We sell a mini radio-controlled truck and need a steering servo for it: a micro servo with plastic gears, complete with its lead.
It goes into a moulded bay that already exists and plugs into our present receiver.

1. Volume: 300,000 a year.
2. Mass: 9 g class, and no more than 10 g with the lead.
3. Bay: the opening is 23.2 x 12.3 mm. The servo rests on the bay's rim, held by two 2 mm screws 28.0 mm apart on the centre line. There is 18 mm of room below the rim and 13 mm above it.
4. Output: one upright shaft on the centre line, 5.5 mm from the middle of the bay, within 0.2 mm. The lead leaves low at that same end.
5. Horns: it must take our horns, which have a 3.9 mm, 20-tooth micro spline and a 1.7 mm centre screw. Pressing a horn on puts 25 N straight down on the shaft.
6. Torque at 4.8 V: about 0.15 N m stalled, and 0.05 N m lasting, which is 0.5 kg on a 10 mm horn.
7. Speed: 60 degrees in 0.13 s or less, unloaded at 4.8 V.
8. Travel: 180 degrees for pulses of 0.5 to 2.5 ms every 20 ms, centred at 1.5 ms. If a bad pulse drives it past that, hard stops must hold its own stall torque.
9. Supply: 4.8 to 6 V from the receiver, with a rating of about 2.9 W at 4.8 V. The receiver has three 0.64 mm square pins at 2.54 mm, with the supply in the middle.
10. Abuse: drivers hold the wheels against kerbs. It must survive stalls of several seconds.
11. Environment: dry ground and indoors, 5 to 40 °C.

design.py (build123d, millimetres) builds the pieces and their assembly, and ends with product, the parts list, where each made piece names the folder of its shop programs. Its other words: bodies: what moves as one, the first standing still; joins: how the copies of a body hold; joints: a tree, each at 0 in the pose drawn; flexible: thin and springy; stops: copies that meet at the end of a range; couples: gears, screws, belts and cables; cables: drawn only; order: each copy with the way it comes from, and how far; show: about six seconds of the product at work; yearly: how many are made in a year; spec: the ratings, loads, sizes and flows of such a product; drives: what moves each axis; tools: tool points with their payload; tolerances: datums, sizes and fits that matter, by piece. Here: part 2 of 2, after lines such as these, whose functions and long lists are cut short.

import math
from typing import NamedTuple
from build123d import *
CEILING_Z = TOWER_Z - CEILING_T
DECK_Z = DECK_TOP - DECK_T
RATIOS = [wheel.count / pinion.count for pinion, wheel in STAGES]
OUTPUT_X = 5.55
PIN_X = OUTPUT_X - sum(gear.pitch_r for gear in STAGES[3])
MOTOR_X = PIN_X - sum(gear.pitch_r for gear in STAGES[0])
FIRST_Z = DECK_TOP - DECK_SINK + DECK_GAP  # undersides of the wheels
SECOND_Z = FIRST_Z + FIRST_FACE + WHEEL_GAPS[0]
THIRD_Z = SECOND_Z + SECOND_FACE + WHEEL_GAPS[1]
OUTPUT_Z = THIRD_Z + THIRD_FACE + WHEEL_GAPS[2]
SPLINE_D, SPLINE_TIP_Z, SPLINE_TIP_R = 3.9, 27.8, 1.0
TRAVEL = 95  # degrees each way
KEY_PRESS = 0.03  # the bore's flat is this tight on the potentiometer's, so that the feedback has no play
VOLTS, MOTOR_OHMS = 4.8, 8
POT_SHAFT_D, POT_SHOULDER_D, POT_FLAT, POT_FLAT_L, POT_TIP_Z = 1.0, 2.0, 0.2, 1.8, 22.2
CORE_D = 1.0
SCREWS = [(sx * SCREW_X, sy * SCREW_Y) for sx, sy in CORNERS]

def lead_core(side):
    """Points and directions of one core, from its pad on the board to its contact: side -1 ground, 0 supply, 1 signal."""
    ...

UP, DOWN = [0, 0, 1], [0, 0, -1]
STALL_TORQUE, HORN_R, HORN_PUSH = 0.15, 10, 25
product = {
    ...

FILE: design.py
    "joins": [
        ["Gear pin-1", "Middle case-1", "press"],
        ["Potentiometer-1", "Middle case-1", "snap"],  # its bush is also a light press in the deck
        ["Motor pinion-1", "Motor rotor-1", "press"],
        ["Motor-1", "Middle case-1", "press"],
        ["Control board-1", "Motor-1", "solder"],
        ["Control board-1", "Potentiometer-1", "solder"],
    ],
    "joints": [
        {"name": "output", "type": "hinge", "on": "case", "moves": "output", "at": [OUTPUT_X, 0, CEILING_Z], "axis": UP, "range": [-TRAVEL, TRAVEL]},
        {"name": "third gear", "type": "hinge", "on": "case", "moves": "third gear", "at": [PIN_X, 0, THIRD_Z], "axis": UP},
        {"name": "second gear", "type": "hinge", "on": "case", "moves": "second gear", "at": [OUTPUT_X, 0, SECOND_Z], "axis": UP},
        {"name": "first gear", "type": "hinge", "on": "case", "moves": "first gear", "at": [PIN_X, 0, FIRST_Z], "axis": UP},
        {"name": "rotor", "type": "hinge", "on": "case", "moves": "rotor", "at": [MOTOR_X, 0, DECK_Z], "axis": UP},
    ],
    "stops": [{"joint": "output", "at": end, "between": ["Output gear-1", "Top cover-1"]} for end in (-TRAVEL, TRAVEL)],
    "couples": [
        {"follows": "third gear", "drive": "output", "ratio": -RATIOS[3], "between": ["Third gear-1", "Output gear-1"]},
        {"follows": "second gear", "drive": "third gear", "ratio": -RATIOS[2], "between": ["Second gear-1", "Third gear-1"]},
        {"follows": "first gear", "drive": "second gear", "ratio": -RATIOS[1], "between": ["First gear-1", "Second gear-1"]},
        {"follows": "rotor", "drive": "first gear", "ratio": -RATIOS[0], "between": ["Motor pinion-1", "First gear-1"]},
    ],
    # 1.1 mN m x 205 x 0.9 a stage = 0.15 N m stalled, a third of it lasting; 18000 rpm / 205 = 0.11 s for 60 degrees
    "drives": [{"joint": "output", "by": ["Motor-1", "Motor rotor-1"], "rated": 0.05, "peak": STALL_TORQUE, "speed": 525, "brake": False}],
    "tools": [{"on": "Output gear-1", "at": [OUTPUT_X - HORN_R, 0, SPLINE_TIP_Z], "payload_kg": 0.5}],
    # One rail: 4.8 to 6 V from the receiver, 0.6 A stalled, on the red and brown cores (28 AWG, 1.4 A).
    # The orange core brings the command pulse to the controller U1, whose 3.9 V, 3 mA supply is filtered and clamped from that rail.
    # The motor hangs on the 2.9 A bridge Q1 to Q4, which bears a reversal at full speed (1.4 A). U1 holds the current in the shunt R3 to 0.6 A, so 6 V doesn't raise the stall torque,
    # and to 0.2 A after 2 s of stall.
    # The potentiometer's wiper is on U1's converter. Motor and potentiometer are soldered to the board by their own tags, with no wires.
    # There is no brake and no stop button: the servo stops when the supply or the pulse is taken away.
    "cables": [{"d": CORE_D, "finish": finish, "through": lead_core(side)} for side, finish in ((-1, "#6e3a34 plastic"), (0, "#e0282c plastic"), (1, "#f5a028 plastic"))],
    "order": [
        {"put": ["Middle case-1"]},
        # Motor and potentiometer are soldered to the board in the open, in a jig, and go into the case with it as one unit
        {"group": "electrics", "steps": [{"put": ["Motor-1", "Motor rotor-1"]}, {"put": ["Motor pinion-1"], "from": UP, "travel": 5},
                                         {"put": ["Control board-1"], "from": DOWN, "travel": 5},
                                         {"put": ["Potentiometer-1", "Potentiometer shaft-1"], "from": UP, "travel": 5}]},
        {"put": ["@electrics"], "from": DOWN, "travel": 25},
        {"put": ["Gear pin-1"], "from": UP, "travel": 14},
        {"put": ["First gear-1"], "from": UP, "travel": 12},
        {"put": ["Second gear-1"], "from": UP, "travel": 12},
        {"put": ["Third gear-1"], "from": UP, "travel": 12},
        # The nest backs the potentiometer beside the board's neck while the output gear is pushed on
        {"put": ["Output gear-1"], "from": UP, "travel": 10},
        # Teeth, pin and journal are greased here; the grease is left out
        {"put": ["Top cover-1"], "from": UP, "travel": 15},
        {"put": ["Bottom cover-1"], "from": DOWN, "travel": 12},
        {"put": [f"Case screw-{k + 1}" for k in range(len(SCREWS))], "from": DOWN, "travel": 20},
        {"put": ["Plug housing-1", *[f"Socket contact-{k}" for k in (1, 2, 3)]], "from": [0, -1, 0], "travel": 15},
    ],
    # The keyed bore is gauged, so that it is never loose on the potentiometer's shaft
    "tolerances": {"Output gear": {"features": [{"at": [0, 0, POT_TIP_Z - OUTPUT_Z - POT_FLAT_L / 2], "d": POT_SHAFT_D, "size": [-KEY_PRESS, KEY_PRESS]}]}},
    "show": [
        {"move": {"output": 45}, "seconds": 0.8},
        {"move": {"output": -45}, "seconds": 1.2},
        {"move": {"output": 90}, "seconds": 1.4},
        {"move": {"output": -90}, "seconds": 1.8},
        {"move": {"output": 0}, "seconds": 1.0},
    ],
    "spec": {"grams": 9, "volts": VOLTS, "watts": 2.9, "size": [None, None, 28], "mates": [["Top cover-1", "holes 28"]],
             "loads": [{"joint": "output", "newton_metres": STALL_TORQUE}, {"on": "Output gear-1", "newtons": HORN_PUSH, "way": DOWN, "at": [OUTPUT_X, 0, SPLINE_TIP_Z]}]},
}
